**Background**

A power utility runs 25 kV cables underground through housing and business districts. Where feeders meet, it needs pad-mounted medium-voltage switchgear: a locked cabinet beside the pavement that switches two three-phase feeders and protects two three-phase branches with fuses. Line crews work it by hand, often at night and in bad weather.

**Goals**

- Each feeder switches separately, at a contact speed that doesn't depend on the operator.
- The crew can see the open gap in every phase before starting work.
- With the doors open, no live metal can be touched.
- A fuse is changed with a hook stick. It comes out dead, and the rest of the gear stays live and covered.
- A blown fuse shows without entering the live space, and a feeder fault shows from outside.

**Constraints**

- 25 kV nominal, 27 kV maximum, 125 kV impulse, 60 Hz.
- 600 A feeders, 200 A branches; 12.5 kA for one second, 32.5 kA peak.
- Cables rise from below to IEEE 386 connections, 600 A deadbreak and 200 A loadbreak, at least 600 mm above the base. Earthing uses NEMA two-hole pads.
- Foundation and cabinet: at most 2.5 m wide, 2.65 m deep and 1.5 m high.
- Gear without foundation: at most 1,500 kg, lifted by crane.
- At most 260 N at the hand to work a feeder switch. No auxiliary supply.
- Doors open at least 95° and stay open in wind.
- Outdoors, −40 to +40 °C. Tamper resistance to IEEE C57.12.28; a locked door withstands a 670 N pull at a corner.
- 1,500 a year. A mid-priced product: cost matters, but after safety and service life.

**Design reasoning**

**Twelve phases in a 2.5 m box**

Two feeders and two branches make twelve phase connections. The crew must see the open gap. That rules out vacuum bottles, whose contacts are hidden, and makes a gas tank awkward, since it would need sealed windows and gas handling. I choose air, and pay for it in volume.

For 125 kV impulse I allow 191 mm of air from bare metal to earth or to another phase, or 57 mm to an insulating barrier. I set the phases 240 mm apart. The contact feet are 57 mm wide, which leaves 183 mm between phases, so every gap gets a sheet of glass-polyester. From a foot to the sheet is 120 − 28.5 − 2.4 = 89 mm.

All twelve phases in one row would need 11 × 240 = 2,640 mm between the outer centres alone, more than the width allowed. So the feeders go in front and the branches behind, with an earthed compartment between them for all bare live metal. The cabinet is 2,134 mm wide and 2,242 mm deep over its walls. Bushings sit at 910 mm and fuse wells at 935 mm, which leaves height for bending cable.

The left and right halves are mirrored, so like phases are joined by three straight cross bars at three heights. Bars and risers are copper, 44.45 × 6.35 mm with rounded edges: 275 mm², or 2.2 A/mm² at 600 A. The tightest place in the feeder path is the pair of jaw fingers. They carry 3.5 A/mm² over their full width and 4.8 beside the hole for their pressure pin. They are CuCr1Zr, which keeps its spring when warm. At the 32.5 kA peak, parallel conductors 240 mm apart push with 2×10⁻⁷ × 32,500² / 0.24 = 880 N/m, which cast epoxy posts 220 mm tall have to hold.

Two drain wires of 49 mm², each with its own clamp, earth the screen of each feeder cable. In a full earth fault a single one would carry about 250 A/mm² and get very hot. The pair carries about 125 A/mm², less than the 175 in the ground rod.

**A switch that ignores a slow hand**

A blade fixed to the handle is simplest, but a hesitant operator would then draw a long arc. I put a spring toggle between them. The handle works a crank with a 120° stroke, through 84° of play that lets the spring run ahead of the hand, and a link carries the motion to the toggle, which turns freely on the end of the blade shaft. The toggle's pin runs in a 60° arc slot in the shaft's disc. On opening, the spring passes dead centre at 36°, and the pin reaches the end of its slot at 60°. The blades therefore stand still until the spring is already driving.

The spring is 6.5 mm wire, 44 mm outside, at about 16.8 N/mm. It is compressed 89.9 mm at dead centre and 14.2 mm when open, so opening gets ½ × 16.8 × (89.9² − 14.2²) = 66 J. Closing gets only 24 J, because the spring stays well compressed in the shut position. On closing the hand also carries the blades for the first 24°. They are then still 36° from the jaws, and the spring throws them home.

Stopping 66 J on rubber alone would let the blades rebound toward the jaws. A bought hydraulic damper, rated 130 J, takes it over 22 mm: 3 kN on average. Rubber buffers set the final position. The 285 mm blades swing 60° and leave about 194 mm between the blade's edge and the nearest arcing button.

Spring torque peaks near 66 N m, and I allow 80 N m with friction. The handle folds into a side pocket, and its sleeve draws out to 378 mm from the axis. A pull at 350 mm takes 80 / 0.35 = 230 N. A pointer fixed to the shaft's disc shows in the pocket, so it reports the blades and not the handle.

**Taking out a fuse while the gear stays live**

Fixed fuses behind a hinged barrier are cheap, but opening the barrier exposes live clips. A drawer takes the fuse out dead but leaves a hole that needs its own shutter. I hang each fuse on the inside of a steel panel that turns over through 180°. The fuse leaves its live contact, comes out to the crew, and the same panel closes the opening again. The rear wall steps out by 200 mm below its shelf so that the fuses swing clear of the bus.

The order of work has to be forced. A bail latches the panel, and its bar lies 8 mm behind the tail of the cable elbow. It can't be pulled far enough until the elbow is off. A friction brake on one pivot, set to 28 N m against a weight of about 20 N m, keeps the panel from falling.

In the fuse, a strain wire holds a spring of about 95 N. When the silver element and then the wire part, the spring draws the arc through a melamine liner, whose gas quenches it. The freed rod pushes out a red target, which shows through a clear plug in the panel.

**Keeping people and water out**

Walls, doors and roofs are 3.04 mm mild steel, coated; hinges and the latch's working parts are stainless. One five-sided head lifts a bar with three hooks. The right door traps the left one, and both trap the roof end, so one padlocked latch secures each end of the cabinet. The middle roof is nutted from inside the locked bays.

**How 1,500 a year gets made**

Large sheets are needed in thousands, so they are laser cut and folded; the doors are formed in a press. The sills are rolled from coil. Hinge leaves, fuse clips and contact fingers, needed by the ten thousand, are stamped. Bushings, wells, posts and blade shafts are epoxy gelled round their inserts, which asks for knurls on the rods (not modelled) and grooves in the posts' inserts. Barriers are routed. I buy the dampers, fasteners, fault indicators and cable accessories.

The shell is welded and coated first. Each switch is built on its own frame, set on the bench and lowered in. Each jaw is slid onto its own shut blade and only then bolted to its bushing; a slot gives 4.5 mm either way, which takes up the weld tolerance across the blade. Then come the fuse side's and switch side's innermost barriers, the lower bus, the other barriers, the upper bus, the fuse mountings, covers, roofs and doors.

**Against the brief**

- Size: met. The precast pad is 2,250 × 2,380 mm, of 2,500 × 2,650 allowed, and holds the latch covers within its outline. Total height is 89 + 1,254 = 1,343 mm, of 1,500.
- Mass: about 1,050 kg by estimate against a limit of 1,500, to be weighed. The walls have tapped sockets for lifting, but the lifting tabs and their four M12 bolts aren't in the model yet. With an even, upright pull each bolt carries 2.6 kN; slanting slings add to that, so tabs and bolts have to be worked out for them.
- Connections: heights met, at 910 and 935 mm where 600 is the least, as are the 600 A cones, the 200 A wells and the NEMA pads. The bushing rods are tapped 5/8-11 UNC, the thread that IEEE 386 elbows bring. An M16 hole wouldn't take it: its pitch is 2 mm, against 2.31.
- Visible gap: met, through a 695 × 315 mm window in each switch cover. A cable hangs in front of each phase, so the crew has to look past it from one side.
- Dead fuse change, blown-fuse and feeder-fault display: met by the layout. The feeder-fault target shows through a 76 mm window in each switch door.
- Covered live parts: met while the elbows are on, and again once a panel is turned over. Missed in between: with its elbow off, an insert still has a live contact inside its 12.7 mm bore, and during the turn the opening gapes. Only the length of the hook stick keeps the crew away. A clear screen must hang across the fuse bay, beyond the mountings' swing, whenever a bare insert faces the crew or a panel turns, with rubber lips that close its slots round the stick. A turning panel's edge comes about 120 mm out past the walls, so how the screen hangs there and where its slots lie have to be worked out, and whether the stick can do all its work through them has to be tried.
- Separate switching: met, with a mechanism and a handle for each feeder.
- Contact speed: spring driven at the jaws in both directions; to be timed.
- Hand force: 230 N by calculation, to be tested.
- No auxiliary supply: met. Hand and springs do the work, and the cables feed the fault indicators.
- Doors: they stop at 110° and the holder's notch keeps them near 106°. Met for the angle of 95°; the hold in wind is to be tested.
- Impulse voltage, service at 27 kV, 600 A and 200 A heating, short-circuit withstand, and fuse and switch breaking: to be tested.
- Tamper resistance, the 670 N pull and the temperature range: to be tested. The damper's oil is specified for −40 °C.
- Service life: not shown. The switch's endurance and the coating's resistance to rust have to be tested.
- Cost: not costed. Parts and labour have to be priced before release.

Two weak spots remain. Closing has little energy, so closing onto a fault needs its own proof; if the blades stall, the toggle's dead centre must move toward mid-stroke, which takes energy from opening. And the turning fuse mountings add many parts, and uncover their openings while they turn.

To the buyer: the model that follows doesn't have the clear screen or the lifting tabs and their bolts yet. That holds up its release, and so do the pricing, the proof of closing onto a fault and every other test still open.

design.py (build123d, millimetres) builds the pieces and their assembly, and ends with product, the parts list, where each made piece names the folder of its shop programs. Its other words: bodies: what moves as one, the first standing still; joins: how the copies of a body hold; joints: a tree, each at 0 in the pose drawn; stops: copies that meet at the end of a range; loops: pins that close a linkage; followers: pushed along until they touch; springs: their two ends; order: each copy with the way it comes from, and how far; show: about six seconds of the product at work; yearly: how many are made in a year; spec: the ratings, loads, sizes and flows of such a product; tools: tool points with their payload; harnesses: wires and cables with their ends, holds and runs, cut to length. Part 1 of 7:

FILE: design.py
"""Pad-mounted, air-insulated, dead-front switchgear, 25 kV: two 600 A switches in front, two sets of 200 A fuses behind."""
import math
from collections import defaultdict

from build123d import *

# Heights are above the pad. Sizes ending in _X and _Y count from the middle; the switch end faces -y.

# ---- Stock
T, T12, T14, T16 = 3.04, 2.66, 1.9, 1.52  # 11, 12, 14 and 16 gauge
T_MID, T_PLATE, T_HEAVY = 4.76, 6.35, 9.53
BEND = 2 * T  # outside radius of a bend in 11 gauge
SEAM, CORNER_GAP, LIP_GAP = 0.1, 0.2, 0.8  # root gaps: at the base flanges, between the flanges of a pan, and round the walls' lips
EDGE_BREAK, RELIEF_L = 0.25, 32  # large panels are brush deburred: the break on their cut edges, and the longest edge of a relief
UNC_3_8, UNC_5_8 = 9.525, 15.875
PITCHES = {6: 1, 8: 1.25, UNC_3_8: 25.4 / 16, 10: 1.5, 12: 1.75, UNC_5_8: 25.4 / 11, 25: 1.5, 30: 1.5}
TAP_DRILLS = {6: 5, 8: 6.8, 12: 10.2, UNC_5_8: 13.5, 25: 23.5, 30: 28.5}
CLEAR = {6: 6.6, 8: 9, 10: 11, 12: 13.5}  # clearance holes
COARSE = {6: 8, 8: 10}  # wider ones, where a welded pattern is met
RUN, SLIP = 0.08, 0.15  # play of a journal, and of a piece that is slipped into a laser-cut hole

# ---- Standard parts
HEX = {6: (10, 4, 5.2), 8: (13, 5.3, 6.8), 10: (16, 6.4, 8.4), 12: (18, 7.5, 10.8)}  # across flats, head, nut
FLANGE_NUTS = {8: (13, 17.9, 1.2), 10: (15, 21.8, 1.5), 12: (18, 26, 1.8)}  # DIN 6923 and 6927: across flats, flange, its rim
WAVE_WASHER_H, BUMPER_H = 0.5, 6
CAPTIVE_D, CAPTIVE_T, WASHER_NUT_H, WASHER_BOLT_L = 18, 1.6, 8, 10.4  # M6 with a captive washer
WAVE_WASHER = (8.4, 16, WAVE_WASHER_H)  # bore, outside, thickness
CONICAL = {8: (18, 2), 12: (29, 3)}  # the captive spring washer of a contact bolt or nut, pressed flat: outside, thickness
CIRCLIPS = {"E-clip": (8, 16, 1), "Circlip 16": (15.2, 22, 1), "Circlip 20": (19, 27, 1.2), "Circlip 25": (23.9, 31, 1.2)}  # groove, outside, thickness
STUD_HEADS = {8: (12.5, 1.8), 10: (15.7, 2.3)}
SHOULDER_D, SHOULDER_L, SHOULDER_THREAD, SHOULDER_HEAD, SHOULDER_KEY = 12, 10, 16, (18, 9), (6, 4.2)  # ISO 7379, M10
DISC_SPRING, DISC_SPRING_H = (20.4, 40, 2.25), 2.55  # DIN 2093 A 40: bore, outside, thickness, and its height as set; 3.15 when free

# ---- Pad and shell
HALF_W, HALF_D, WALL_H = 1067, 1121, 1175
PAD_W, PAD_D, PAD_H, PAD_CHAMFER = 2250, 2380, 89, 4
PIT_X, PIT_Y, PIT_R = 980, ((-1060, -540), (740, 1060)), 25  # cable openings
ANCHOR_X, ANCHOR_Y, ANCHOR_HOLE, ANCHOR_PLATE = 1036, 820, 24, (36, 56, 4)  # a socket may stray 6 in any direction
ANCHOR_D, ANCHOR_L, ANCHOR_FOOT, ANCHOR_THREAD = 18, 55, (28, 4), 40  # cast-in M12 socket
ANCHORS = [(i * ANCHOR_X, j * ANCHOR_Y) for i in (-1, 1) for j in (-1, 1)]
GASKET, FLANGE, RETURN = 3, 50, 30  # the base flanges, and the upper ones
BASE_FOAM, ROOF_FOAM, PORT_RUBBER = 4.5, 9, 2.4  # the gaskets before they are squeezed: the foam by a third, the rubber by a sixth
IN_X = HALF_W - T
LIP_IN, LIP_H = 22, 1202 - T  # upturned lip inside the roof skirts
LIP_X = HALF_W - LIP_IN - T
RECESS = 34
FRAME_Y = HALF_D - RECESS  # face of jambs, header and post
SILL_H, OPENING = 30, (54, 1110)
JAMB_W, POST_W, POST_D = 37, 36, 35
STRIKE_FLANGE = 60  # the depth of the post on the side that carries the strike pins
CORNER_STRIP_W, CORNER_STRIP_IN = 25.4, 4.5
WALL_Y, WALL_TOP = 506.5, 1245  # bay side of the two inner walls
FUSE_STEP, SHELF_H = 200, 1160  # below its shelf the fuse wall stands further out, so that the fuses swing clear of the bus
FUSE_WALL_Y = WALL_Y + FUSE_STEP
FLOOR_H, FLOOR_BEAM_X, FLOOR_BEAM_W = 28, (-640, 0, 640), 100
RAIL_W, RAIL_DROP, RAIL_HALF = 50, 65, 476
LIFT_Y, LIFT_H, LIFT_HOLE = 47, 1157, CLEAR[12]
LIFT_BAR, LIFT_L, LIFT_UP, LIFT_THREAD = 31.75, 150, 5, 21
LIFT_THREADS = [(-LIFT_Y, LIFT_UP), (LIFT_Y, LIFT_UP)]
VENTS = [(x, y) for x in (-850, -475, -175, 175, 475, 850) for y in (-420, 420 + FUSE_STEP)]
VENT_D, VENT_L, VENT_BARB = 25, 9, -T - 0.6
VENT_HOLE, VENT_CIRCLE, VENT_COUNT = 2.5, 13, 6
VENT_HEAD, VENT_RIM, VENT_HOOK, VENT_WALL, VENT_PLAY, VENT_BLEND = 2, 2.5, 0.5, (1.6, 1.8), 0.25, 0.6
VENT_SLIT = [(1, -0.8, VENT_BLEND), (1.5, -VENT_L, 0)]

# ---- Roofs
SKIRT_H, END_ROOF_H, MID_ROOF_H = 1183, 1236, 1254
HEADER_TOP = END_ROOF_H - T - BUMPER_H
MID_ROOF_Y, END_ROOF_Y, END_SKIRT_Y = 510, 520, 550
ROOF_HINGE_X, ROOF_HINGE_Y, ROOF_OPEN = (-800, 0, 800), 528, 45
ROOF_TAB_X, ROOF_TAB_W, ROOF_TAB_OUT, ROOF_STUD_OUT = (-940, -320, 320, 940), 50, 40, 26  # out from the inner wall
ROOF_RIB_Y, ROOF_RIB_L, ROOF_RIB = 250, 1920, (60, 25)
STAY_TOP_Y, STAY_PIN = 1020, (1010, 1080)
STAY_W, STAY_EYE, STAY_POCKET = 44, 22, (25, 16)  # the pocket: its depth, and how far it lies beside the slot
STAY_TAPER, STAY_HUMP, STAY_R, STAY_OVERRUN = 60, 12, 10, 6
MID_ROOF_LIP = 34  # behind the end roofs
ROOF_SEAT_D, ROOF_SEAT_H, ROOF_SEAT_FLANGE = 22, 10, (28.575, 3)
SEAT_RING, SEAT_GLAND = (12, 2), (16, 1.5)  # the O-ring's bore and cord, and the diameter and depth of its recess
ROOF_GASKET_IN, LONG_GASKET_W, SHORT_GASKET_W = 18, 24, 20
GUTTER_H, GUTTER_W, GUTTER_LIP, GUTTER_SHORT = LIP_H + T, 56, 18, 4
ROOF_CATCH_X, ROOF_CATCH_Y, ROOF_CATCH_W, ROOF_CATCH_TOE = 520, FRAME_Y + 1.5, 50, 20
ROOF_BUMPER_X, ROOF_BUMPER_Y = 900, FRAME_Y - 18

# ---- Doors
DOOR_X, DOOR_BOTTOM, DOOR_DEPTH, SEAM_DEPTH = 1055, 35, 28, 22
SEAM_X, DOOR_GAP, LAP = -24, 5, 23
LAP_SHORT, LAP_TAB_H, LAP_TAB = 25, 770, (18, 14)  # the lap ends short of the door, and has a finger tab: its reach and its width
CROWN = 4  # rise of the cross-break
DOOR_H, DOOR_MID = WALL_H - DOOR_BOTTOM, (WALL_H + DOOR_BOTTOM) / 2
DOOR_W = {1: DOOR_X - SEAM_X, -1: DOOR_X + SEAM_X - DOOR_GAP}  # 1: the active door on the right
DOOR_OPEN, DOOR_BUMPER_X = 110, 260
HINGE_L, HINGE_H, HINGE_IN, HINGE_PIN = 127, (146, 1063), 9, 6.35
HINGE_X, HINGE_Y = DOOR_X - HINGE_IN, HALF_D - HINGE_IN
KNUCKLE_L, KNUCKLE_PLAY, KNUCKLE_ROOM, KNUCKLE_NOTCH_R = 64, 1.5, 9, 3
LEAF_FOOT, LEAF_W, HINGE_TAB_W, HINGE_TAB_Y = 19, 28, 5, FRAME_Y + 2.3
HINGE_NOTCHES = [[h - DOOR_MID + s * (HINGE_L / 2 + 2) for s in (-1, 1)] for h in HINGE_H]
PORT, PORT_R, PORT_X, PORT_H, PORT_PLATE, PORT_STUD = 76, 28, 964, 1049, 106, 42
PORT_LAYERS = {"Port gasket": 2, "Port pane": 3, "Indicator plate": T}
LUG_W, LUG_FOOT, LUG_REACH, LUG_EDGE, LUG_R = 36, 20, 15, 11, 10
PIN_D, PIN_HOLE, PIN_GRIP, PIN_GAP = 10, 10.3, 6.9, 0.5
PIN_HEAD, PIN_GROOVE, PIN_END = (16, 3), (8, 1.05), 3
HOLDER_ARM, HOLDER_L, HOLDER_W, TRACK_H, TRACK_OUT = 150, 300, 22, 1143, 18.5
HOLDER_RIB, HOLDER_EYE, HOLDER_RELIEF = 18, 32, 4
TRACK_L, TRACK_W, TRACK_FOOT, TRACK_SLOT = 284, 28, 24, 248
TRACK_NOTCH = 7  # its length, along the open holder
PLATE_AT, PLATE_SIZE, PLATE_T, PLATE_BREAK, SIGN_T = (364, 1090), (254, 127), 0.76, 0.2, 0.5
SIGN_AT, SIGN_SIZE, INNER_SIGN_H = {-1: (-152, 826), 1: (110, 826)}, (135, 195), 1066
TAG_AT, TAG_SIZE = (-154, 942), (106, 30)
HEADER_TAG_H, PHASE_TAG_D, BAY_TAG_OFF, BAY_TAG_SIZE = 1128.2, 24, 58, (82, 22)
TEST_TAG_X, TEST_TAG_SIZE = -70, (26, 20)
RATING_SIZE, RATING_DROP = (134, 48), 78
PEGS, PEG_D, PEG_L, PEG_FOOT = ((1000, 600), (300, 600)), 12.7, 24, (24, 4)
COVER_SIGN_AT, COVER_SIGN_SIZE = (960, 650), (116, 210)
SPARE_X, SPARE_H, SPARE_ROD = (-690, -390), 280, 6.35
SPARE_PATH, SPARE_BEND = [(0, 90, SPARE_ROD / 2), (0, 0, SPARE_ROD / 2), (0, 0, 64), (0, 60, 64)], 20
MANUAL_X, MANUAL_H, MANUAL_W, MANUAL_L, MANUAL_OUT = 195, 710, 120, 480, 22
MANUAL_SLOTS, MANUAL_SLOT = (-140, 210), (96, 12, 5)

# ---- Three-point latch
HEAD_X, HEAD_H, HEAD_TURN = 44, 1116, 60
BOSS_D, BOSS_BORE, BOSS_PROUD, HEAD_COLLAR = 31.75, 16, 2, 25.4
PENTA, PENTA_Z, LATCH_SQUARE, LATCH_NECK = 23.2, (-15, -3.1), 11, 11.2
THROW = 36  # crank radius, and lift of the bar
LATCH_CRANK_W, LATCH_PIN, LATCH_PIN_L, LATCH_PIN_HOLE, LATCH_SLOT = 26, 7.938, 12, 8.1, 8.2
BAR_X, BAR_Y, BAR_W, BAR_PLAY = HEAD_X + THROW, 1106, 25.4, 0.3
HOOK_H = (130, 520, 1010)
GUIDE_DROP, BAR_TAIL = 5, 12  # a guide stands in line with each barb, so that a pull on the door does not bend the bar
GUIDE_H = tuple(h - GUIDE_DROP for h in HOOK_H)
HOOK_THROAT, HOOK_BARB, HOOK_NOSE, HOOK_TOP = 8, (7, -14), (52, 22), 38  # from the strike pin; the barb's width and depth
HOOK_PLAY, HOOK_LAND, HOOK_LEAD_IN = 0.8, -4, 2
YOKE_BACK, YOKE_Z, YOKE_EAR, YOKE_SLOT = 20, (-26, 14), 12, (-6, 1)  # the bar's head, from its cross slot
TONGUE_SHOULDER, TONGUE_BRACE, TONGUE_OVER = 6, (14, 30), 12
HOUSING_X, HOUSING_H, HOUSING_UP, HOUSING_STUDS = 92, 1060, 87, [(-89, 0), (89, 0)]
HOUSING_W, HOUSING_CROWN, HOUSING_TALL, HOUSING_DEEP, HOUSING_BASE = 196, 152, 200, 23, (200, 26)
HOUSING_WINDOW, HOUSING_NOTCH, HOUSING_SLOT = (-62, -86, 8, -36), (-40, 65, 20, 110), ((-57, -12), (-57, 48))  # from its middle, across and downward
SHOE_W, SHOE_DEEP, SHOE_H, SHOE_PLAY = 58, 16, (75, 236), 1.5
STRIKE_Y, STRIKE_D, STRIKE_HEX, STRIKE_HEX_L = 1062, 12.7, 15.875, 30
STRIKE_PLATE_X, STRIKE_PLATE_H, STRIKE_PLATE_SIZE = 116, OPENING[1] + 32, (145, 50)
LATCH_SPRING_H, LATCH_SPRING_L, LATCH_SPRING_OFF = 660, 100, 30
SPRING_SEAT_W, SPRING_SEAT_FOOT, SPRING_FORK, SPRING_TONGUE_W = 30, 26, (11.5, 25), 8
TRIP_X, TRIP_H, TRIP_STROKE = 122, 1122, 5
TRIP_CUP_D, TRIP_BORE, TRIP_FLOOR = 19.05, 12, 1.5
TRIP_PISTON, TRIP_LAND, TRIP_NECK, TRIP_POCKET = (TRIP_BORE - 0.2, 4.5), (9, 8.5), 5, (7, 5.5)  # (diameter, to)
COVER_X, COVER_H, COVER_TALL, COVER_L, COVER_WEDGE, COVER_OPEN = 200, 1122, 94, 211, 4.6, 90
COVER_FACE, COVER_EYE, COVER_PIN, COVER_PIN_L = 9, 30, 4, 16  # the eye shows the head, but is too small for its wrench
BARREL_D, BARREL_L, COVER_PIN_HOLE = 12.7, COVER_TALL - 2 * T14 - 1.2, COVER_PIN + 0.3
HASP_X, HASP_TOP, HASP_OUT, HASP_R, HASP_FOOT_L, HASP_ROOM = 60, 11.5, 18, 10.5, 16, 1.5  # from the shackle's hole
HASP_H = COVER_H - COVER_TALL / 2 - HASP_TOP
CATCH_X, CATCH_H, CATCH_UP, CATCH_PIVOT = 6, 800, 9.3, 12
CATCH_W, CATCH_TOE, CATCH_HEEL, CATCH_TAB, CATCH_SPACER_D = 20, 25, 20, 17, 15.875

# ---- Side pockets
POCKET_Y, POCKET_W, POCKET_H, POCKET_DEPTH = -157, 298, (630, 822), 78
POCKET_BAND_H, POCKET_STEP, POCKET_OPEN = 775, 30, 95
POCKET_T, POCKET_PROUD, POCKET_GAP = T12, 1.9, 0.8  # the cover's gauge, its band beyond the wall, and its play at each end
POCKET_PIN, POCKET_PIN_L = (HALF_W - 10, POCKET_H[1] - 13), POCKET_W + 12
POCKET_BACK = HALF_W - POCKET_DEPTH + T
POCKET_LIP_H, POCKET_NOTCH = 646, (20, 14)  # the cover's lower lip, and the notches beside it
PADLOCK_X, PADLOCK_OFF, PADLOCK_H, PADLOCK_HOLE = HALF_W - 14, 115, 738, 11  # a padlock hangs in the cover's recess
PADLOCK_LUG_W, PADLOCK_SHOULDER, PADLOCK_SLOT = 22, 34, (T_MID + 3, -19, 17)  # the slot: its width, and its ends from the hole's height
SOCKET_L, SOCKET_HEX, SOCKET_HEX_L, FORK_W, FORK_L = 120, 19.3, 24, 12.9, 28
GRIP_D, GRIP_L, TONGUE_T, TONGUE_Z = 22.225, 228, 12.7, (-10, 20)  # from the rivet
RIVET_AT, RIVET_D, RIVET_HOLE, RIVET_GRIP, RIVET_HEAD = SOCKET_L - 12, 6, 6.2, 32, (10.5, 3.6)
EXTENSION_D, EXTENSION_WALL, EXTENSION_L, EXTENSION_OUT, EXTENSION_SLOT = 28.575, 3, 206, 150, 5.556
HANDLE_PIN_D, HANDLE_PIN_L, HANDLE_PIN_AT = 4, 24, 190
STOWED_OUT, STOWED_AT, HANDLE_CLIPS = 21, (POCKET_Y + 112, 782), (30, 160)  # the folded handle's rivet, and its clips along socket and grip
TOOL_CLIP_T, TOOL_CLIP_W, TOOL_CLIP_FOOT, TOOL_CLIP_MOUTH = 1.1, 16, 14, 50  # the mouth in degrees to each side

# ---- Cable bays
PITCH = 240
PHASES = tuple(235 + k * PITCH for k in range(3))
LANES = tuple(s * x for s in (-1, 1) for x in PHASES)
BETWEEN = tuple(PHASES[0] + (k - 0.5) * PITCH for k in range(4))
STRIPS = tuple(s * x for s in (1, -1) for x in BETWEEN)
BUSHING_H, BUSHING_HOLE, WELL_HOLE, STUD_CIRCLE = 910, 79.4, 65, 111
CONE_TIP, CONE_FOOT, CONE_L, COLLAR_D, COLLAR_L = 39.9, 52.1, 81, 76, 30  # IEEE 386, 600 A deadbreak
HATCH_X, HATCH_H = (60, 1015), (75, 775)
PANEL_X, PANEL_H, PANEL_EDGE, PANEL_STUD_H = (25, 1050), (40, 810), 17, (350, 710)
WINDOW_X, WINDOW_H, PANE_LAP, PANE_T = (200, 895), (435, 750), 22, 6
PULL_X, PULL_H, PULL_W, PULL_TALL, PULL_OUT = 92, 245, 68, 170, 24
PULL_SLOT, PULL_PITCH = (44, 22), 50
TAG_BRACKET_X, TAG_BRACKET_Y, TAG_BRACKET_W, TAG_BRACKET_DROP, TAG_BRACKET_FOOT = 948, FRAME_Y - 20, 140, 105, 22
STAND_W, STAND_TALL, STAND_OUT, STAND_SLOT = 68, 100, 22, 36
STAND_SEAT, STAND_LEAD_IN = -7, (8, 20)  # the middle of the slot's round end, from the stand's middle
CABLE_GUIDE_H, CABLE_GUIDE_W, CABLE_GUIDE_OUT, CABLE_GUIDE_FOOT = 120, 64, 260, 70
ELBOW_Y, ELBOW_DROP, CABLE_D, CABLE_END, JACKET_H = 632, 310, 42, -40, 395
ROD_D, ROD_BEND, ROD_X, ROD_H = 9.525, 20, 985, 175
ROD_Y = {"switch": 900, "fuse": 990}
SLEEVE_D, SLEEVE_L, SLEEVE_BORE, SLEEVE_HOLE = 15.875, 44, 9.7, 16
NEMA_HOLE, NEMA_PITCH = 14.3, 44.45  # NEMA two-hole pad
NEMA_HOLES = [(0, -NEMA_PITCH / 2), (0, NEMA_PITCH / 2)]
GROUND_PAD_H, GROUND_PAD_TALL, GROUND_PAD_EDGE = 72, 84, 25
LUG_PALM, LUG_PALM_W, LUG_PALM_Z, LUG_BARREL, LUG_TOP, LUG_FLOOR = 5, 28, (-38, 46), 15, 72, 48
CLAMP_L, CLAMP_W, CLAMP_Z, CLAMP_HEX, CLAMP_HEX_L = 28, 26, (-24, 18), 14, 12
DRAIN_D, DRAIN_BEND, DRAIN_OFF, DRAIN_TUCK, SEAL_WALL = 7.938, 20, 62, 30, 5  # 49 mm2; the two wires of a cable share 12.5 kA at about 125 A/mm2
ADAPTER_D, RUBBER_GRIP = 46, 1.2
ELBOW_D, ELBOW_MOUTH, ELBOW_LEG, ELBOW_TAIL = 92, 80, 80, 58
MOUTH_TAPER, TAIL_TAPER = (45, 65), (200, 280)  # from the elbow's middle
PLUG_CAP_D, PLUG_CAP_L, PLUG_HEX, PLUG_HEX_L = (72, 68), 25, 25, 15
TEST_POINT_DROP, TEST_POINT_D, TEST_POINT_OUT = 165, 42, 58
CABLE_LUG_D, CABLE_LUG_HOLE, CABLE_STRIPPED, PLUG_STUD = 31.75, 17, 60, 24

# ---- Branch cable ends, IEEE 386 200 A loadbreak; sizes ending in _OUT count from the wall
NOSE_COLLAR, NOSE_FOOT, NOSE_TIP, NOSE_GROOVE, NOSE_RING = (62, 60), 45, (33, 150), (25, 156), (30, 164)  # (diameter, out to)
PROBE_D, PROBE_OUT, PROBE_ROOM, ELBOW_PULL = 12.7, 30, 5, 140
LEG_OUT, LEG_D, LEG_TAIL, LEG_TAPER, LEG_DROP = 190, 48, 42, (150, 190), 220
HEAD_OUT, HEAD_D, PULLING_EYE, PULLING_EYE_T = 228, 52, (10, 19), 10
BRANCH_D, BRANCH_OUT, BRANCH_L = 34, 215, 778
EYE_BOLT_UP, EYE_BOLT_D, EYE_BOLT_EAR, EYE_BOLT_RING, STANDOFF_FOOT = 43, 10, (22, 8), (6, 11), (56, 4)
SCREEN_D, SCREEN_DROP, SCREEN_TIE_OUT, SCREEN_CLAMP_OFF = 6.1, 205, 160, 24
SCREEN_L = (730, 125)  # the screen's lead: from the elbow to its tie, and on to the ground rod

# ---- Fault indicators and their leads
INDICATOR_D, INDICATOR_Z, INDICATOR_FLANGE, INDICATOR_SOCKET, TARGET_ARC = 60, (-2.5, 30), 3, 18, 70
SENSOR_H, SENSOR_OUT, SENSOR_W, SENSOR_DEEP, SENSOR_TALL = 530, 42, 44, 38, 50
LEAD_D, BUNDLE_D, BUNDLE_UP = 4, 8.3, 7
TAPE_H, FORK_OFF = SENSOR_H - 50, (146, -28)  # where the leads cross the cables, and where the next one joins them
FIRST_LEAD, SENSOR_LEAD, TO_FORK, TO_TAPE = 235, 139, 148, 95  # cut lengths
TO_CLIPS, DOOR_LOOP, TO_DISPLAY = {"low": 318, "high": 385, "corner": 145, "bracket": 105}, 560, 120
WALL_CLIPS = {"low": (-790, 650), "high": (-985, 950)}
BRACKET_CLIPS, BRACKET_CLIP_H = {"corner": 1000, "bracket": 900}, 1030
DOOR_CLIP_H, LOOP_X, LOOP_Y = 900, 800, 1060

# ---- Cast insulators
POST_L, POST_CORE, POST_SHED, POST_SHEDS, POST_PLAIN, POST_BOLTS = 220, 70, 96, 7, 32, 36
INSERT_D, INSERT_L, INSERT_THREAD = 57.15, 54, 19
BODY_D, SHED_D, BUSHING_SHEDS, WELL_SHEDS = 54, 82, 7, 6
EPOXY_FLANGE, EPOXY_FLANGE_D, EPOXY_HOLE = 18, 136, 11.5
BUSHING_ROD, STUD_THREAD, STRAP_THREAD = 25.4, 29, 30
ROD_PROUD, SADDLE_W, SADDLE_T, SADDLE_PLAY = 3, 64, 10, 0.4  # the saddle's ledge keeps the jaw strap upright, and lets it slide sideways
WELL_ROD, WELL_STUD, WELL_RELIEF, CLIP_THREAD = 19.05, 20, (7.2, 3.5), 18
WELL_D, WELL_RIM, WELL_FLOOR, WELL_MOUTH, WELL_BOTTOM = 63.5, 20, -45, 35.6, 29  # IEEE 386, 200 A well

# ---- Live parts
BUS_W, BUS_T, BUS_R, BUS_EDGE, BUS_HOLE = 44.45, T_PLATE, 8, 3, CLEAR[12]  # the bar is drawn with round edges
PAD_WIDE, FINGER_W, FINGER_L, FINGER_T, PRESS_H, PRESS_SPRING_L = 57, 44, 78, 2.28, 38, 16
FLARE_L, FLARE_ANGLE = 12, 25
JAW_W, JAW_L, JAW_LAND, WING_L, WING_FROM = 38, 70, 40, 9, 44  # the land lies between the wings
PRESS_GRIP = BUS_T + 2 * FINGER_T + PRESS_SPRING_L
BASE_H = 70
LINK_H = BASE_H + POST_L
LINK_TOP = LINK_H + BUS_T
ROTOR_Y, ROTOR_H, BLADE_L, BLADE_W, BLADE_SWING = -258, 410, 285, 38, 60
ROTOR_D, ROTOR_SHED, BLADE_HUB = 64, 94, 68
ROTOR_END_D, ROTOR_END_SHED, ROTOR_END_TAPER = 80, 106, (368, 381)
CORE_W, CORE_R, CORE_COVER = 36, 4, 5  # the cover: resin between the core and a blade
BLADE_ROOT_W, BLADE_ROOT_L, BLADE_ROOT_T, BLADE_ROOT_R = 54, 60, 22, 6  # the resin reaches out round the root of each blade
BLADE_EYE, BLADE_KEY, BLADE_SECTOR, BLADE_LAP = 88, CORE_W + 2 * CORE_COVER, 62, 15  # the sector's radius, and its degrees beyond the swing
BLADE_NOSE = [(BLADE_W / 2, 225, 20), (46, 264, 8), (46, 281, 4)]  # lies between the arcing contact's buttons
POLE_SHEDS, END_SHEDS = (44, 104, 3), (384, 444, 3)  # from, to, count: beside each blade, and from the rotor's middle
JAW_H, STRAP_Y, STRAP_OVER, JAW_SET = 745, -218, 22, 4.5  # a jaw is set on its blade, up to 4.5 either way
TIP_L, TIP_W, TIP_R, LEAD_LAND, LEAD_ANGLE = 45, 11, 8, 2.4, 20
TAP_Y, RISER_Y, CONTACT_Y = -11, 42, 337
MID_BUS_H, BEAM_TOP = 798, WALL_TOP - T
TOP_BUS_H = BEAM_TOP - T - POST_L - BUS_T
BEAM_W, BEAM_DEEP, BEAM_BOLT_X, BEAM_BOLT_Y, BEAM_POST_X = 100, 22, 1005, (-25, 25), BETWEEN[1]
BUS_BRACKET_TALL, BUS_BRACKET_W, BUS_BRACKET_STUDS = 100, 80, [(16, -32), (16, 32)]
BEAM_BOLTS = [(s * BEAM_BOLT_X, y) for s in (-1, 1) for y in BEAM_BOLT_Y]
CHAMBER_BOLTS, CHAMBER_BACK, CHAMBER_RIBS = [(-16, 45), (16, 45)], 5, (-112, -88)
CHAMBER_W, CHAMBER_L, CHAMBER_PLATE = 27, 126, (-45, -146, 45, 60)
CHAMBER_WAIST, CHAMBER_BLEND, CHEEK_BLEND = (60, 4.9, -60), 2.7, 2.2  # inside corners have a radius of half the wall
CHAMBER_THROAT = [(0, 6, -45), CHAMBER_WAIST]  # sections of the slot: out, half width, and its roof over the blade's tip
CHAMBER_MOUTH = [CHAMBER_WAIST, (85, 5.4, -59.5), (105, 8, -59), (CHAMBER_L, 8.4, -58.5)]
CHEEK_X, CHEEK_Z, CHEEK_L = (8.5, 13.5), (-105, -36), 19  # the cheeks reach forward, round the arcing contact
BUTTON_D, BUTTON_T, BUTTON_BEVEL, BUTTON_AT = 12, 2, (2.5, 1), (38, 275)  # from the rotor's axis
ARCING_T, ARCING_HEAD_W, ARCING_HEAD_Z, ARCING_LEG_W = T14, 48, (20, 57), 12
ARCING_YOKE_W, ARCING_YOKE_Z, ARCING_JOGGLE_Z = 32, (-15, -3), (-32, -19)
CHAMBER_SIDE = [(0, -142), (105, -136, 5), (125, -86, 5), (112, -53, 5), (62, -52), (0, -38)]  # from the jaw
CHAMBER_RIB = ((4, 84, 5.6), (100, 32, 2.2))  # its root and its tip: out, wide, thick
BARRIER_TOP, BARRIER_BOLT_IN, CLIP_EDGE = 1100, 52, 12
SWITCH_BARRIER_BOLTS, FUSE_BARRIER_BOLTS = (1000, 1070), (660, 730)
SWITCH_BARRIER_Y, FUSE_BARRIER_Y, BARRIER_EDGE, BARRIER_HOLE, BARRIER_R = 100, 115, 15, 7, 12
BARRIER_TONGUE = (FUSE_BARRIER_Y - 5, 715)  # reaches under the upper bus bars: its end and its top
COMB_SLOT, COMB_HORN, COMB_DROP, COMB_THROAT, COMB_TIP = 6, 24, 26, 12, 22

# ---- Switch mechanism
HUB_H, CRANK_R, STROKE, TO_CENTRE = 705, 75, 120, 36  # degrees from shut to open, and from shut to the dead centre
HUB_PLAY = STROKE - TO_CENTRE  # the cross pin's free turn, by which the toggle runs ahead of the hand
HUB_FAN, HUB_SHUT = HUB_PLAY / 2, 150
INNER_PLATE_X, OUTER_PLATE_X = 22, 928  # the faces toward the poles
PLATE_FRONT, PLATE_BACK, PLATE_SHOULDER, PLATE_KNEE = -90, 685, 60, (385, 20)  # from the rotor
PLATE_TOE, PLATE_HEAD, PLATE_CROWN, SLING_HOLE = (480, 70), (45, -45), 68, (20, -302, 290, -150)
DISC_X, DISC_T, CRANK_X, LINK_X, SPRING_X = 936, 15.88, 953.5, 964, 978
ROTOR_HALF = (OUTER_PLATE_X - INNER_PLATE_X) / 2 - 3.5
SIDE_PLAY, CIRCLIP_END = 0.25, 4
EYE_CLIP_X, LINK_CLIP_X = SPRING_X + T_PLATE + SIDE_PLAY, LINK_X + T_PLATE + SIDE_PLAY
DISC_R, DISC_BOSS, DISC_EDGE, LINK_W = 116, 106, 31, 30  # the edge: degrees beyond each end of the disc's slot
JOURNAL, BUSH_D, BUSH_FLANGE, CRANK_PIN, HUB_D, TOGGLE_BORE = 25, 32, 38.1, 15.875, 31.75, 20
DRIVE_JOURNAL, DRIVE_BUSH_D, DRIVE_BUSH_FLANGE = 45, 52, 57.15
BUSH_FIT, BUSH_PLAY, BUSH_RIM = 0.09, 0.14, 3  # pressing a bush in takes half of its play
HUB_HOUSING_D, HUB_HOUSING_X = 44.45, (900, CRANK_X - BUSH_RIM - 0.2)
ANCHOR_REACH, SEAT, STOP_R, STOP_SPIGOT, STOP_THREAD = 330, 44, 88, 16, (-24, -9.5)
ARM_HEEL, ARM_TIP, LINK_HOLE = (-24, 26, 22), (CRANK_R + 16, 15, 14), 16.1  # the crank arm's corners: along, across, radius
BUFFER_BORE, BUFFER_D, BUFFER_L, STOP_HEAD, TOGGLE_BUFFER_D = 24, 63.5, 19, (31.75, 4), 50.8
DAMPER_D, DAMPER_L, DAMPER_ROD, DAMPER_OUT, DAMPER_STROKE, DAMPER_NUT = 25, 110, (8, 60), 32, 25, (32, 8)  # M25 x 1.5; the rod's diameter and length
DAMPER_X, DAMPER_R, DAMPER_USED, DAMPER_BLOCK = 947.5, 140, 22, (44, 64, 6)  # 3 of its stroke are left when the disc meets its buffers
DISC_EAR_R, DISC_EAR = DAMPER_R + 12, 14  # the ear's width, in degrees
CROSS_PIN_X, CROSS_PIN_D, CROSS_PIN_L, FAN_W = 974, 6, 32, 6.35
DRIVE_SLEEVE_Z, DRIVE_SLEEVE_GROOVE, DRIVE_SLEEVE_FLOOR = (-35.5, 58), (-32.5, -31.2), 30
HUB_HEX, HUB_HEX_Z, HUB_SHANK, HUB_SHANK_Z, HUB_NECK, HUB_HOLE = 19, (22, 56), 20, (-14, 12.5), 22.225, 26
STUB_D, STUB_IN, STUB_EDGE, IDLE_STUB_L = 60.325, 50, 2, 12
STUB_SOCKET, STUB_SOCKET_R, STUB_PILOT = (CORE_W + 2 * SLIP, 40), 3.5, (37, 45)  # (size, depth); the pilot leaves room for the broach's chips
CORE_HALF = ROTOR_HALF - STUB_IN + STUB_SOCKET[1]
STUB_SQUARE, STUB_SQUARE_Z, STUB_L = 33, (11.5, 27.6), 62.5
DISC_SQUARE, BROACH_STOCK = STUB_SQUARE + RUN, 0.3
TOGGLE_X, TOGGLE_FLANGE = PHASES[1] + ROTOR_HALF + STUB_SQUARE_Z[1] + SEAM, 44.45
EYE_D, EYE_HOLE, EYE_Z = 44.45, 16, (-16, SEAT - 6)
SPRING_ROD_L, SPRING_TUBE_D, SPRING_TUBE_L, SPRING_TUBE_BORE = 200, 25.4, 190, 16
POINTER_X, POINTER_R, POINTER_ANGLE, POINTER_W = 979, 262, 80, 16  # radius and angle are those of the pocket's window
POINTER_TARGET, SHUT_MARK, OPEN_MARK = 48, (6, 24), 20
POINTER_POST_D, POINTER_POST_R, POINTER_POST_ANGLE, POINTER_THREAD = 15.875, (40, 90), 191, 12
STOP_PEG_D, STOP_PEG_R, STOP_PEG_OFF = 15.875, 44, 44  # degrees from the upper crank at each end of its stroke
LINK_L = math.hypot(POCKET_Y - ROTOR_Y, HUB_H - ROTOR_H)
LINK_ANGLE = math.degrees(math.atan2(HUB_H - ROTOR_H, POCKET_Y - ROTOR_Y))
CRANK_ANGLE = LINK_ANGLE - 90 + STROKE / 2  # from +y toward +z
CENTRE_ANGLE = CRANK_ANGLE - TO_CENTRE
RAIL_CROWN, RAIL_BRIM, RAIL_BOLTS = 52, 86, [(x, y) for x in (-300, 300) for y in (-72, 72)]
STAND_BOLT_X, STAND_BOLT_Y = 56, (-25, 25)
BEARING_FOOT, BEARING_W, BEARING_NECK, BEARING_RIM, BEARING_TAPER = 52, 84, 50, 34, (30, 130)

# ---- Fuse mountings
PIVOT_H, PIVOT_OUT, FUSE_PANEL_W, FUSE_SLOT_W, FUSE_SLOT_HALF, MOUNTING_OPEN = 650, 30, 160, 163, 460, 180
BLADE_SLIT_W, BLADE_SLIT_L = 11, 38
CAP_D, CAP_L, FUSE_BODY, FUSE_D = 45, 33, 442, 50.8  # HV fuse 442
CLIP_PITCH, CLIP_RISE, CLIP_W, CLIP_SEAT = FUSE_BODY + CAP_L, 42, 30, POST_L + BUS_T  # leaves room for a body of 88
CLIP_WRAP, CLIP_WAIST, CLIP_BEND, CLIP_FLARE = (-40, 6), 15.5, 4, (10, 58)  # the degrees of the cap that a leg lies on; the lead-in's length and angle
CLIP_T, CLIP_THROAT = T14, 4.6  # the throat: the straight between the wrap and the lead-in
KEEPER_D, KEEPER_HOLE, KEEPER_UP, KEEPER_BEND, KEEPER_HALF = 4, 4.3, 13, 6, (12, 24, 34)  # the keeper's half widths: at its tips, its heels and its bar
KEEPER_SEAT, KEEPER_HUMP = (26, 6), 0.4  # its seat on the pull ring's tab, from the middle of the cap
WELL_UP = 285
WELL_H, LOWER_CLIP_UP = PIVOT_H + WELL_UP, WELL_UP - CLIP_PITCH
POST_UP = LOWER_CLIP_UP - POST_BOLTS / 2
FUSE_BLADE_FOOT, FUSE_BLADE_Z, FUSE_BLADE_TIP = (-22, 42), (-322, -277), (346, 380)  # across the foot; the blade's edges, and how far each reaches
HORN_W, HORN_LAP, HORN_PLAY, FUSE_TILT = 18, 9, 1, 6  # the horn laps over the silencer's end
BAIL_PIVOT, BAIL_HALF, BAIL_OPEN = (-35, FUSE_SLOT_HALF + 5), 63, 15
BAIL_FACE, BAIL_BAR = LEG_OUT - LEG_TAIL / 2 - 8, (-400, -375)  # the bar lies 8 behind the tail of an elbow's leg, 195 below the insert's mouth
BAIL_ARM, BAIL_KNEE = (8, 28), (-320, -360)  # the arm's outer and inner edge, and where each turns out toward the bar
BAIL_HUB, BARB_LAP, BARB_PLAY, SHANK_Z, BAIL_NOSE = 12, 8, 1, (-22.5, -6.5), (66, -13)  # from the bail's pivot
BAIL_PIN_GRIP, BAIL_DROP, PAWL_WAY_IN = FUSE_PANEL_W + PIN_GAP, 9.8, 165  # the hooks go through their slots lowered, the pawl's eye at a slant
PAWL_X, PAWL_SWING, PAWL_EYE, PAWL_EYE_D, PAWL_ARM_W = 48, 20, (57, -62), 36, 16
PAWL_WEIGHT = [(-90, -22, 8), (-90, -58, 8), (-40, -58, 8)]  # outweighs the eye
FRICTION_D, BRAKE_HEAD_T, BRAKE_JOURNAL, BRAKE_SQUARE, BRAKE_PLAY = 44.45, 5, (20, 7.6), (14, 13), 0.3  # (size, to), from under the brake pin's head
BRAKE_RELIEF, BRAKE_PIN_L = (9.4, 16), 30
BRACKET_W, BRACKET_TALL, BRACKET_EDGE = PITCH - FUSE_PANEL_W - 2 * T12, 52, 26
WALL_RIB_W, WALL_RIB_SNIPE, TENON_TALL, TENON_PLAY = 36, 10, 24, 0.3
PULL_EYE_UP, PULL_EYE_W, PULL_EYE_OUT, PULL_EYE_HOLE = WELL_UP + 90, 40, 28, 24
SIGHT_UP, SIGHT_HOLE, SIGHT_RIM, SIGHT_WALL, SIGHT_BARB, SIGHT_L = 423, 35, 41, 1.5, 0.5, 7
FUSE_PANEL_Z, FLAP_Z, FLAP_NOTCH = (POST_UP - 52, FUSE_SLOT_HALF + 44), (3 - FUSE_SLOT_HALF, POST_UP - 24), 84
FLAP_T, FLAP_DRAFT, FLAP_R, FLAP_SHUT_OFF = 4, 1, 6, 4  # the shut-off: degrees by which the steps of its parting lean
FLAP_SHOULDER = [(y, FUSE_PANEL_Z[0] - PIN_GAP + y * math.tan(math.radians(FLAP_SHUT_OFF))) for y in (0, -2 * PIVOT_OUT)]  # where its walls end
FLAP_BOLTS = [(x, (FUSE_PANEL_Z[0] + FLAP_Z[1]) / 2) for x in (-55, 55)]

# ---- Power fuse
TUBE_BORE, SPIGOT = 38.1, 20
LINER_Z = (CAP_L / 2 + SPIGOT, CAP_L / 2 + SPIGOT + 190)
LINER_L, LINER_D, LINER_BORE, LINER_HOLLOW, LINER_HOLLOW_L = (LINER_Z[1] - LINER_Z[0]) / 2, 37.2, 11, 23, 26
ARCING_ROD_D, ARCING_ROD_Z, ARCING_HEAD = 9.525, (69.5, 302), (20.5, 305.5)
ROD_CONTACT_L, ROD_CONTACT_NOSE, ROD_CONTACT_SLIT, ROD_FINGERS = 8, (13.5, 17), (0.6, 15), 12  # the nose's diameter and length, the slits' width and depth
ROD_CONTACT_BORE, ROD_CONTACT_LIP, ROD_CONTACT_GRIP = 9.8, 2, 0.01  # only the fingers' lips touch the rod; the silver on both adds 0.03 to their grip
GARTER, GARTER_AT = (12.3, 3.5), -13.5  # the garter spring's bore as fitted, and its coil
ELEMENT, STRAIN_WIRE, TIN_BEAD = (2, 2), (1, -2.6), (5.5, 5)  # each wire's diameter and its place off the axis; the bead's diameter and length
ELEMENT_GRIP, FERRULE_FLOOR = 6, 6
TERMINAL_THREAD, TERMINAL_BARREL, TERMINAL_EYE = 18, (ARCING_ROD_D, 9), (2, -15.5)  # (diameter, to), from the ferrule's floor
TAB_ROOT, TAB_SLOT = 19.2, BUS_T + 0.1
PULL_RING_TAB, PULL_RING_AT, PULL_RING_W, PULL_RING_HOLE = 24, (47, -21), 38, 23  # takes a hook stick
CONTACT_TUBE_D, CONTACT_TUBE_WALL, CONTACT_TUBE_SEAT = 25.4, 2.1, 15
CONTACT_TUBE_BORE = CONTACT_TUBE_D - 2 * CONTACT_TUBE_WALL
TARGET_D, TARGET_L, TARGET_HEAD, TARGET_HOLE = 6, 68, (10, 2), 6.2
EXHAUST_D, EXHAUST_CIRCLE, EXHAUST_COUNT = 6, 17, 6
SILENCER_HOLE, SILENCER_CIRCLES = 4, ((17, 6), (34, 12))
SILENCER_BORE, SILENCER_END, SILENCER_TOP = 22, -80, -2.5
MESH_D, MESH_L, SIEVE_D, SIEVE_T = 44, 42, 46, T14
SILENCER_NECK = (36, 14)  # leaves room for the end stop of a standard clip

# ---- Coil springs: outside diameter, wire, active coils, preload
COILS = {"Toggle spring": (44, 6.5, 20, 72), "Latch spring": (14, 1.4, 24, 25), "Contact spring": (15, 2.2, 3, 4), "Fuse spring": (20.4, 1.8, 32, 186),
         "Trip spring": (6.6, 0.6, 6, 6)}


# ======== Sketch helpers
def polar(radius, angle, about=(0, 0)):
    return about[0] + radius * math.cos(math.radians(angle)), about[1] + radius * math.sin(math.radians(angle))


def hole_circle(d, count, start=0):
    return [polar(d / 2, start + k * 360 / count) for k in range(count)]


def heading(a, b):
    return math.degrees(math.atan2(b[1] - a[1], b[0] - a[0]))


def outline(points):
    """A closed sketch through (u, v) or (u, v, corner radius)."""
    corners = []
    for k, p in enumerate(points):
        here, radius = Vector(*p[:2]), p[2] if len(p) > 2 else 0
        a, b = ((Vector(*q[:2]) - here).normalized() for q in (points[k - 1], points[(k + 1) % len(points)]))
        half = math.radians(a.get_angle(b)) / 2
        run = radius / math.tan(half)
        corners.append((here + a * run, here + (a + b).normalized() * (radius / math.sin(half) - radius), here + b * run) if radius else (here,))
    edges = []
    for this, following in zip(corners, corners[1:] + corners[:1]):
        if len(this) == 3:
            edges.append(Edge.make_three_point_arc(*this))
        if (following[0] - this[-1]).length > 1e-6:
            edges.append(Edge.make_line(this[-1], following[0]))
    return Face(Wire(edges))


def symmetric(points):
    """The points of a right half, after their mirror images."""
    return [(-u, *rest) for u, *rest in reversed(points)] + points


def rect(u0, v0, u1, v1, radius=0):
    return outline([(u0, v0, radius), (u1, v0, radius), (u1, v1, radius), (u0, v1, radius)])


def centred(wide, high, radius=0, at=(0, 0)):
    return rect(at[0] - wide / 2, at[1] - high / 2, at[0] + wide / 2, at[1] + high / 2, radius)


def discs(d, *centres):
    return [Face(Wire.make_circle(d / 2, Plane(origin=(*c, 0)))) for c in centres or [(0, 0)]]


def slot(a, b, wide):
    way, r = heading(a, b), wide / 2
    return outline([(*polar(r * math.sqrt(2), way + turn, end), r) for end, turn in ((b, -45), (b, 45), (a, 135), (a, 225))])


def regular(sides, across_corners, start=0):
    return outline(hole_circle(across_corners, sides, start))


def hexagon(across_flats):
    return regular(6, across_flats / math.cos(math.pi / 6))


def band(inner, outer, start, end, about=(0, 0)):
    """Part of a ring."""
    rims = [[polar(r, a, about) for a in (start, (start + end) / 2, end)] for r in (inner, outer)]
    return Face(Wire([*(Edge.make_three_point_arc(*rim) for rim in rims), *(Edge.make_line(rims[0][k], rims[1][k]) for k in (0, 2))]))


def bent(points, thick=T, radius=None):
    """The section of a folded sheet: one face runs through the points, and the metal lies to its left. A third number is that bend's inside radius."""
    ways = [heading(a, b) for a, b in zip(points, points[1:])]
    near, far = [], []
    for p, before, after in zip(points, ways[:1] + ways, ways + ways[-1:]):
        turn = (after - before + 180) % 360 - 180
        inside = p[2] if len(p) > 2 else radius or thick
        radii = (0, 0) if abs(turn) < 1e-6 else (inside + thick, inside) if turn > 0 else (inside, inside + thick)
        near.append((*p[:2], radii[0]))
        far.append((*polar(thick / math.cos(math.radians(turn / 2)), before + turn / 2 + 90, p), radii[1]))
    return outline(near + far[::-1])


def channel(wide, deep, thick=T):
    """A U with its back on v = 0, open toward +v, or toward -v if deep is negative."""
    side = math.copysign(wide / 2, deep)
    return bent([(-side, deep), (-side, 0), (side, 0), (side, deep)], thick)


# ======== Feature helpers, for use inside BuildPart
CUT = Mode.SUBTRACT


def extruded(plane, way, sketch, start, end, mode):
    faces = [Pos(Vector(way) * start) * plane.location * face for face in (sketch if isinstance(sketch, list) else [sketch])]
    extrude(faces, amount=end - start, dir=way, mode=mode)


def along_x(sketch, start, end, mode=Mode.ADD):
    """Extrudes a sketch drawn in (y, z)."""
    extruded(Plane.YZ, (1, 0, 0), sketch, start, end, mode)


def along_y(sketch, start, end, mode=Mode.ADD):
    """Extrudes a sketch drawn in (x, z)."""
    extruded(Plane.XZ, (0, 1, 0), sketch, start, end, mode)


def along_z(sketch, start, end, mode=Mode.ADD):
    """Extrudes a sketch drawn in (x, y)."""
    extruded(Plane.XY, (0, 0, 1), sketch, start, end, mode)


def turned(points, mode=Mode.ADD):
    """Revolves a profile drawn in (radius, z)."""
    revolve(Plane.XZ.location * outline(points), Axis.Z, mode=mode)


def stepped(start, *steps, bore=0):
    """The profile of a round piece: from start, each step is (diameter, the z at which it ends)."""
    points, z = [(bore / 2, start)], start
    for d, end in steps:
        points += [(d / 2, z), (d / 2, end)]
        z = end
    return points + [(bore / 2, z)]


def chamfered(points, size=0.5):
    """The profile with its outer corners broken, but for those on the axis and at grooves and small steps."""
    out = []
    for k, p in enumerate(points):
        a, b = (Vector(*q) - Vector(*p) for q in (points[k - 1], points[(k + 1) % len(points)]))
        outer = p[0] > 0 and a.cross(b).Z < 0 and min(a.length, b.length) > 2.2 * size
        out += [tuple(Vector(*p) + side.normalized() * size)[:2] for side in (a, b)] if outer else [p]
    return out


def shaft(start, *steps, bore=0):
    turned(chamfered(stepped(start, *steps, bore=bore)))


def drilled(d, mouth, depth, *centres):
    """Blind holes along z with the drill's point; a negative depth goes down."""
    tip = mouth + depth + math.copysign(d / 2 / math.tan(math.radians(59)), depth)
    for x, y in centres or [(0, 0)]:
        revolve(Pos(x, y) * Plane.XZ.location * outline([(0, mouth), (d / 2, mouth), (d / 2, mouth + depth), (0, tip)]), Axis((x, y, 0), (0, 0, 1)), mode=CUT)


def tapped(d, mouth, depth, *centres):
    """Blind threads along z, drilled two pitches deeper."""
    drilled(TAP_DRILLS[d], mouth, depth + math.copysign(2 * PITCHES[d], depth), *centres)
    along_z(discs(d, *centres), *sorted((mouth, mouth + depth)), CUT)


def faces_beside(part):
    """The faces that meet at each edge."""
    beside = defaultdict(list)
    for face in part.faces():
        for edge in face.edges():
            beside[edge].append(face)
    return beside


def kink(edge, faces):
    """The step between the normals of the faces at an edge; it is nil where they blend."""
    return faces[0].normal_at(edge @ 0.5) - faces[-1].normal_at(edge @ 0.5)


def inside_corners(part):
    steps = {edge: kink(edge, faces) for edge, faces in faces_beside(part).items()}
    return ShapeList(edge for edge, step in steps.items() if step.length > 0.5 and part.is_inside(edge @ 0.5 + step * SEAM))


def break_edges(sheet):
    """Chamfers the cut edges along both sides of a sheet piece, but for the short ones in its reliefs."""
    beside, sides = faces_beside(sheet), sheet.faces().sort_by(SortBy.AREA)[-2:]
    sharp = {edge for edge, faces in beside.items() if kink(edge, faces).length > 0.5}
    for face in sides:
        sides.extend(other for edge in face.edges() if edge not in sharp for other in beside[edge] if other not in sides)
    chamfer([edge for face in sides for edge in face.edges() if edge in sharp and edge.length > RELIEF_L], EDGE_BREAK)


def sheds(core, outer, start, end, count):
    """The ribbed stretch of an insulator's profile."""
    pitch = (end - start) / count
    middles = [start + (k + 0.5) * pitch for k in range(count)]
    return [p for z in middles for p in ((core / 2, z - 6, 3), (outer / 2, z - 2.2, 2), (outer / 2, z + 2.2, 2), (core / 2, z + 6, 3))]

def wire_form(points, section, radius):
    """Sweeps a section, or a round rod of that diameter, through the points, with bends of that centre-line radius."""
    points, edges = [Vector(p) for p in points], []
    last = points[0]
    for before, here, after in zip(points, points[1:], points[2:]):
        a, b = (before - here).normalized(), (after - here).normalized()
        run = radius / math.tan(math.radians(a.get_angle(b)) / 2)
        edges += [Edge.make_line(last, here + a * run), Edge.make_tangent_arc(here + a * run, -a, here + b * run)]
        last = here + b * run
    way = points[1] - points[0]
    start = Plane(points[0], (1, 0, 0), way).location * section if isinstance(section, Face) else Face(Wire.make_circle(section / 2, Plane(points[0], z_dir=way)))
    sweep(start, Wire(edges + [Edge.make_line(last, points[-1])]))


# ======== Places that follow from the sizes
def door_x(side):
    return side * (DOOR_X - DOOR_W[side] / 2)


def skin(side, x, h):
    """The y of a door's outer face at x and h."""
    across, up = abs(x - door_x(side)) / (DOOR_W[side] / 2 - BEND), abs(h - DOOR_MID) / (DOOR_H / 2 - BEND)
    return -HALF_D - CROWN * (1 - max(across, up))


def holder_pins(angle):
    """The holder's pin on the right door and its pin in the track, with the door open by angle."""
    hinge, shut = (HINGE_X, -HINGE_Y), (HINGE_X - HOLDER_ARM, -HALF_D + T + LUG_REACH)
    x, y = polar(math.dist(hinge, shut), heading(hinge, shut) + angle, hinge)
    track = -FRAME_Y - TRACK_OUT
    return (x, y), (x - math.sqrt(HOLDER_L**2 - (y - track) ** 2), track)


def stay_top(angle):
    """The stay's pin on the front roof in (y, h), with the roof open by angle."""
    hinge, shut = (-ROOF_HINGE_Y, END_ROOF_H - HINGE_IN), (-STAY_TOP_Y, END_ROOF_H - T - LUG_REACH)
    return polar(math.dist(hinge, shut), heading(hinge, shut) - angle, hinge)


TRACK_END = holder_pins(DOOR_OPEN)[1][0] - (PIN_HOLE - PIN_D) / 2
EXTENSION_STOP = HANDLE_PIN_AT - GRIP_L + EXTENSION_L
STAY_FOOT = (-STAY_PIN[0], STAY_PIN[1])
STAY_SHUT, STAY_OPEN = (math.dist(stay_top(a), STAY_FOOT) for a in (0, ROOF_OPEN))
TRIP_FOOT, TRIP_Y = skin(1, TRIP_X, TRIP_H + 9) + T, -BAR_Y - TRIP_STROKE - TRIP_PISTON[1]
GUIDE_FEET = [skin(1, BAR_X, h) + T + 0.08 for h in GUIDE_H]
GUIDE_L = T_MID + BAR_PLAY - BAR_Y - GUIDE_FEET[1]
COVER_PIN_Y = skin(1, COVER_X, COVER_H - COVER_TALL / 2 + 4) - BARREL_D / 2
COVER_AT = Pos(COVER_X, COVER_PIN_Y, COVER_H) * Rot(Z=COVER_WEDGE)
HASP_FOOT = min(skin(1, HASP_X, HASP_H + up) for up in (-HASP_R, HASP_R))
PORT_STUDS = [(u, v) for u in (-PORT_STUD, PORT_STUD) for v in (-PORT_STUD, PORT_STUD)]
ROOF_STUDS = [(x, s * (WALL_Y + ROOF_STUD_OUT)) for s in (-1, 1) for x in ROOF_TAB_X]
FLANGE_STUDS = hole_circle(STUD_CIRCLE, 3, 90)
POST_HOLES = [(-POST_BOLTS / 2, 0), (POST_BOLTS / 2, 0)]
PANEL_STUDS = [*[(x, h) for x in (PANEL_X[0] + PANEL_EDGE, PANEL_X[1] - PANEL_EDGE) for h in (PANEL_H[0] + PANEL_EDGE, *PANEL_STUD_H)],
               *[(BETWEEN[2], h) for h in (PANEL_H[0] + PANEL_EDGE, PANEL_H[1] - PANEL_EDGE)]]
PANE_STUDS = [(x, h) for x in BETWEEN[1:] for h in (WINDOW_H[0] - PANE_LAP / 2, WINDOW_H[1] + PANE_LAP / 2)]
GUIDE_PATH = symmetric([(CABLE_GUIDE_W / 2, *p) for p in ((-CABLE_GUIDE_FOOT, ROD_D / 2), (0, ROD_D / 2), (0, CABLE_GUIDE_OUT))])
PARKED_H = CABLE_GUIDE_H + math.hypot(PITCH / 2, WELL_H - CABLE_GUIDE_H)
ELBOW_SWING = math.degrees(math.atan2(PITCH / 2, WELL_H - CABLE_GUIDE_H))  # about the cable guide, from the well to the parking stand
ROD_PATH = [(2, 0, 0), (ROD_X, 0, 0), (ROD_X, 0, GROUND_PAD_H + LUG_FLOOR - ROD_H)]
DRAIN_REACH, DRAIN_START = math.hypot(DRAIN_OFF, ROD_Y["switch"] - ELBOW_Y), CABLE_D / 2 + DRAIN_D / 2
DRAIN_FAN = math.degrees(math.atan2(DRAIN_OFF, ROD_Y["switch"] - ELBOW_Y))  # a cable's two drain wires leave it so far to each side
DRAIN_FEET = [polar(DRAIN_START, s * DRAIN_FAN) for s in (-1, 1)]
DRAIN_PATH = [(DRAIN_START, 0, JACKET_H - DRAIN_TUCK), (DRAIN_START, 0, JACKET_H + 40), (72, 0, JACKET_H + 40),
              (90, 0, ROD_H + 60), (DRAIN_REACH, 0, ROD_H + 45), (DRAIN_REACH, 0, ROD_H + ROD_D / 2)]
ELBOW_AXIS = ELBOW_Y - WALL_Y - COLLAR_L - CONE_L
PLUG_TIP, PLUG_FOOT = 2 * ELBOW_AXIS, 2 * ELBOW_AXIS + CONE_L
BUSHING_TIP, BUSHING_END = T + COLLAR_L + CONE_L, T - WALL_Y - STRAP_Y  # from the flange's face
FLOOR_STUDS = {s: [(s * PHASES[1] + u, y + v) for y in (ROTOR_Y, CONTACT_Y) for u, v in RAIL_BOLTS] for s in (1, -1)}
TOGGLE_PIN, ANCHOR_PIN = polar(CRANK_R, CRANK_ANGLE), polar(ANCHOR_REACH, CENTRE_ANGLE)  # from the rotor's axis
HUB = (POCKET_Y - ROTOR_Y, HUB_H - ROTOR_H)
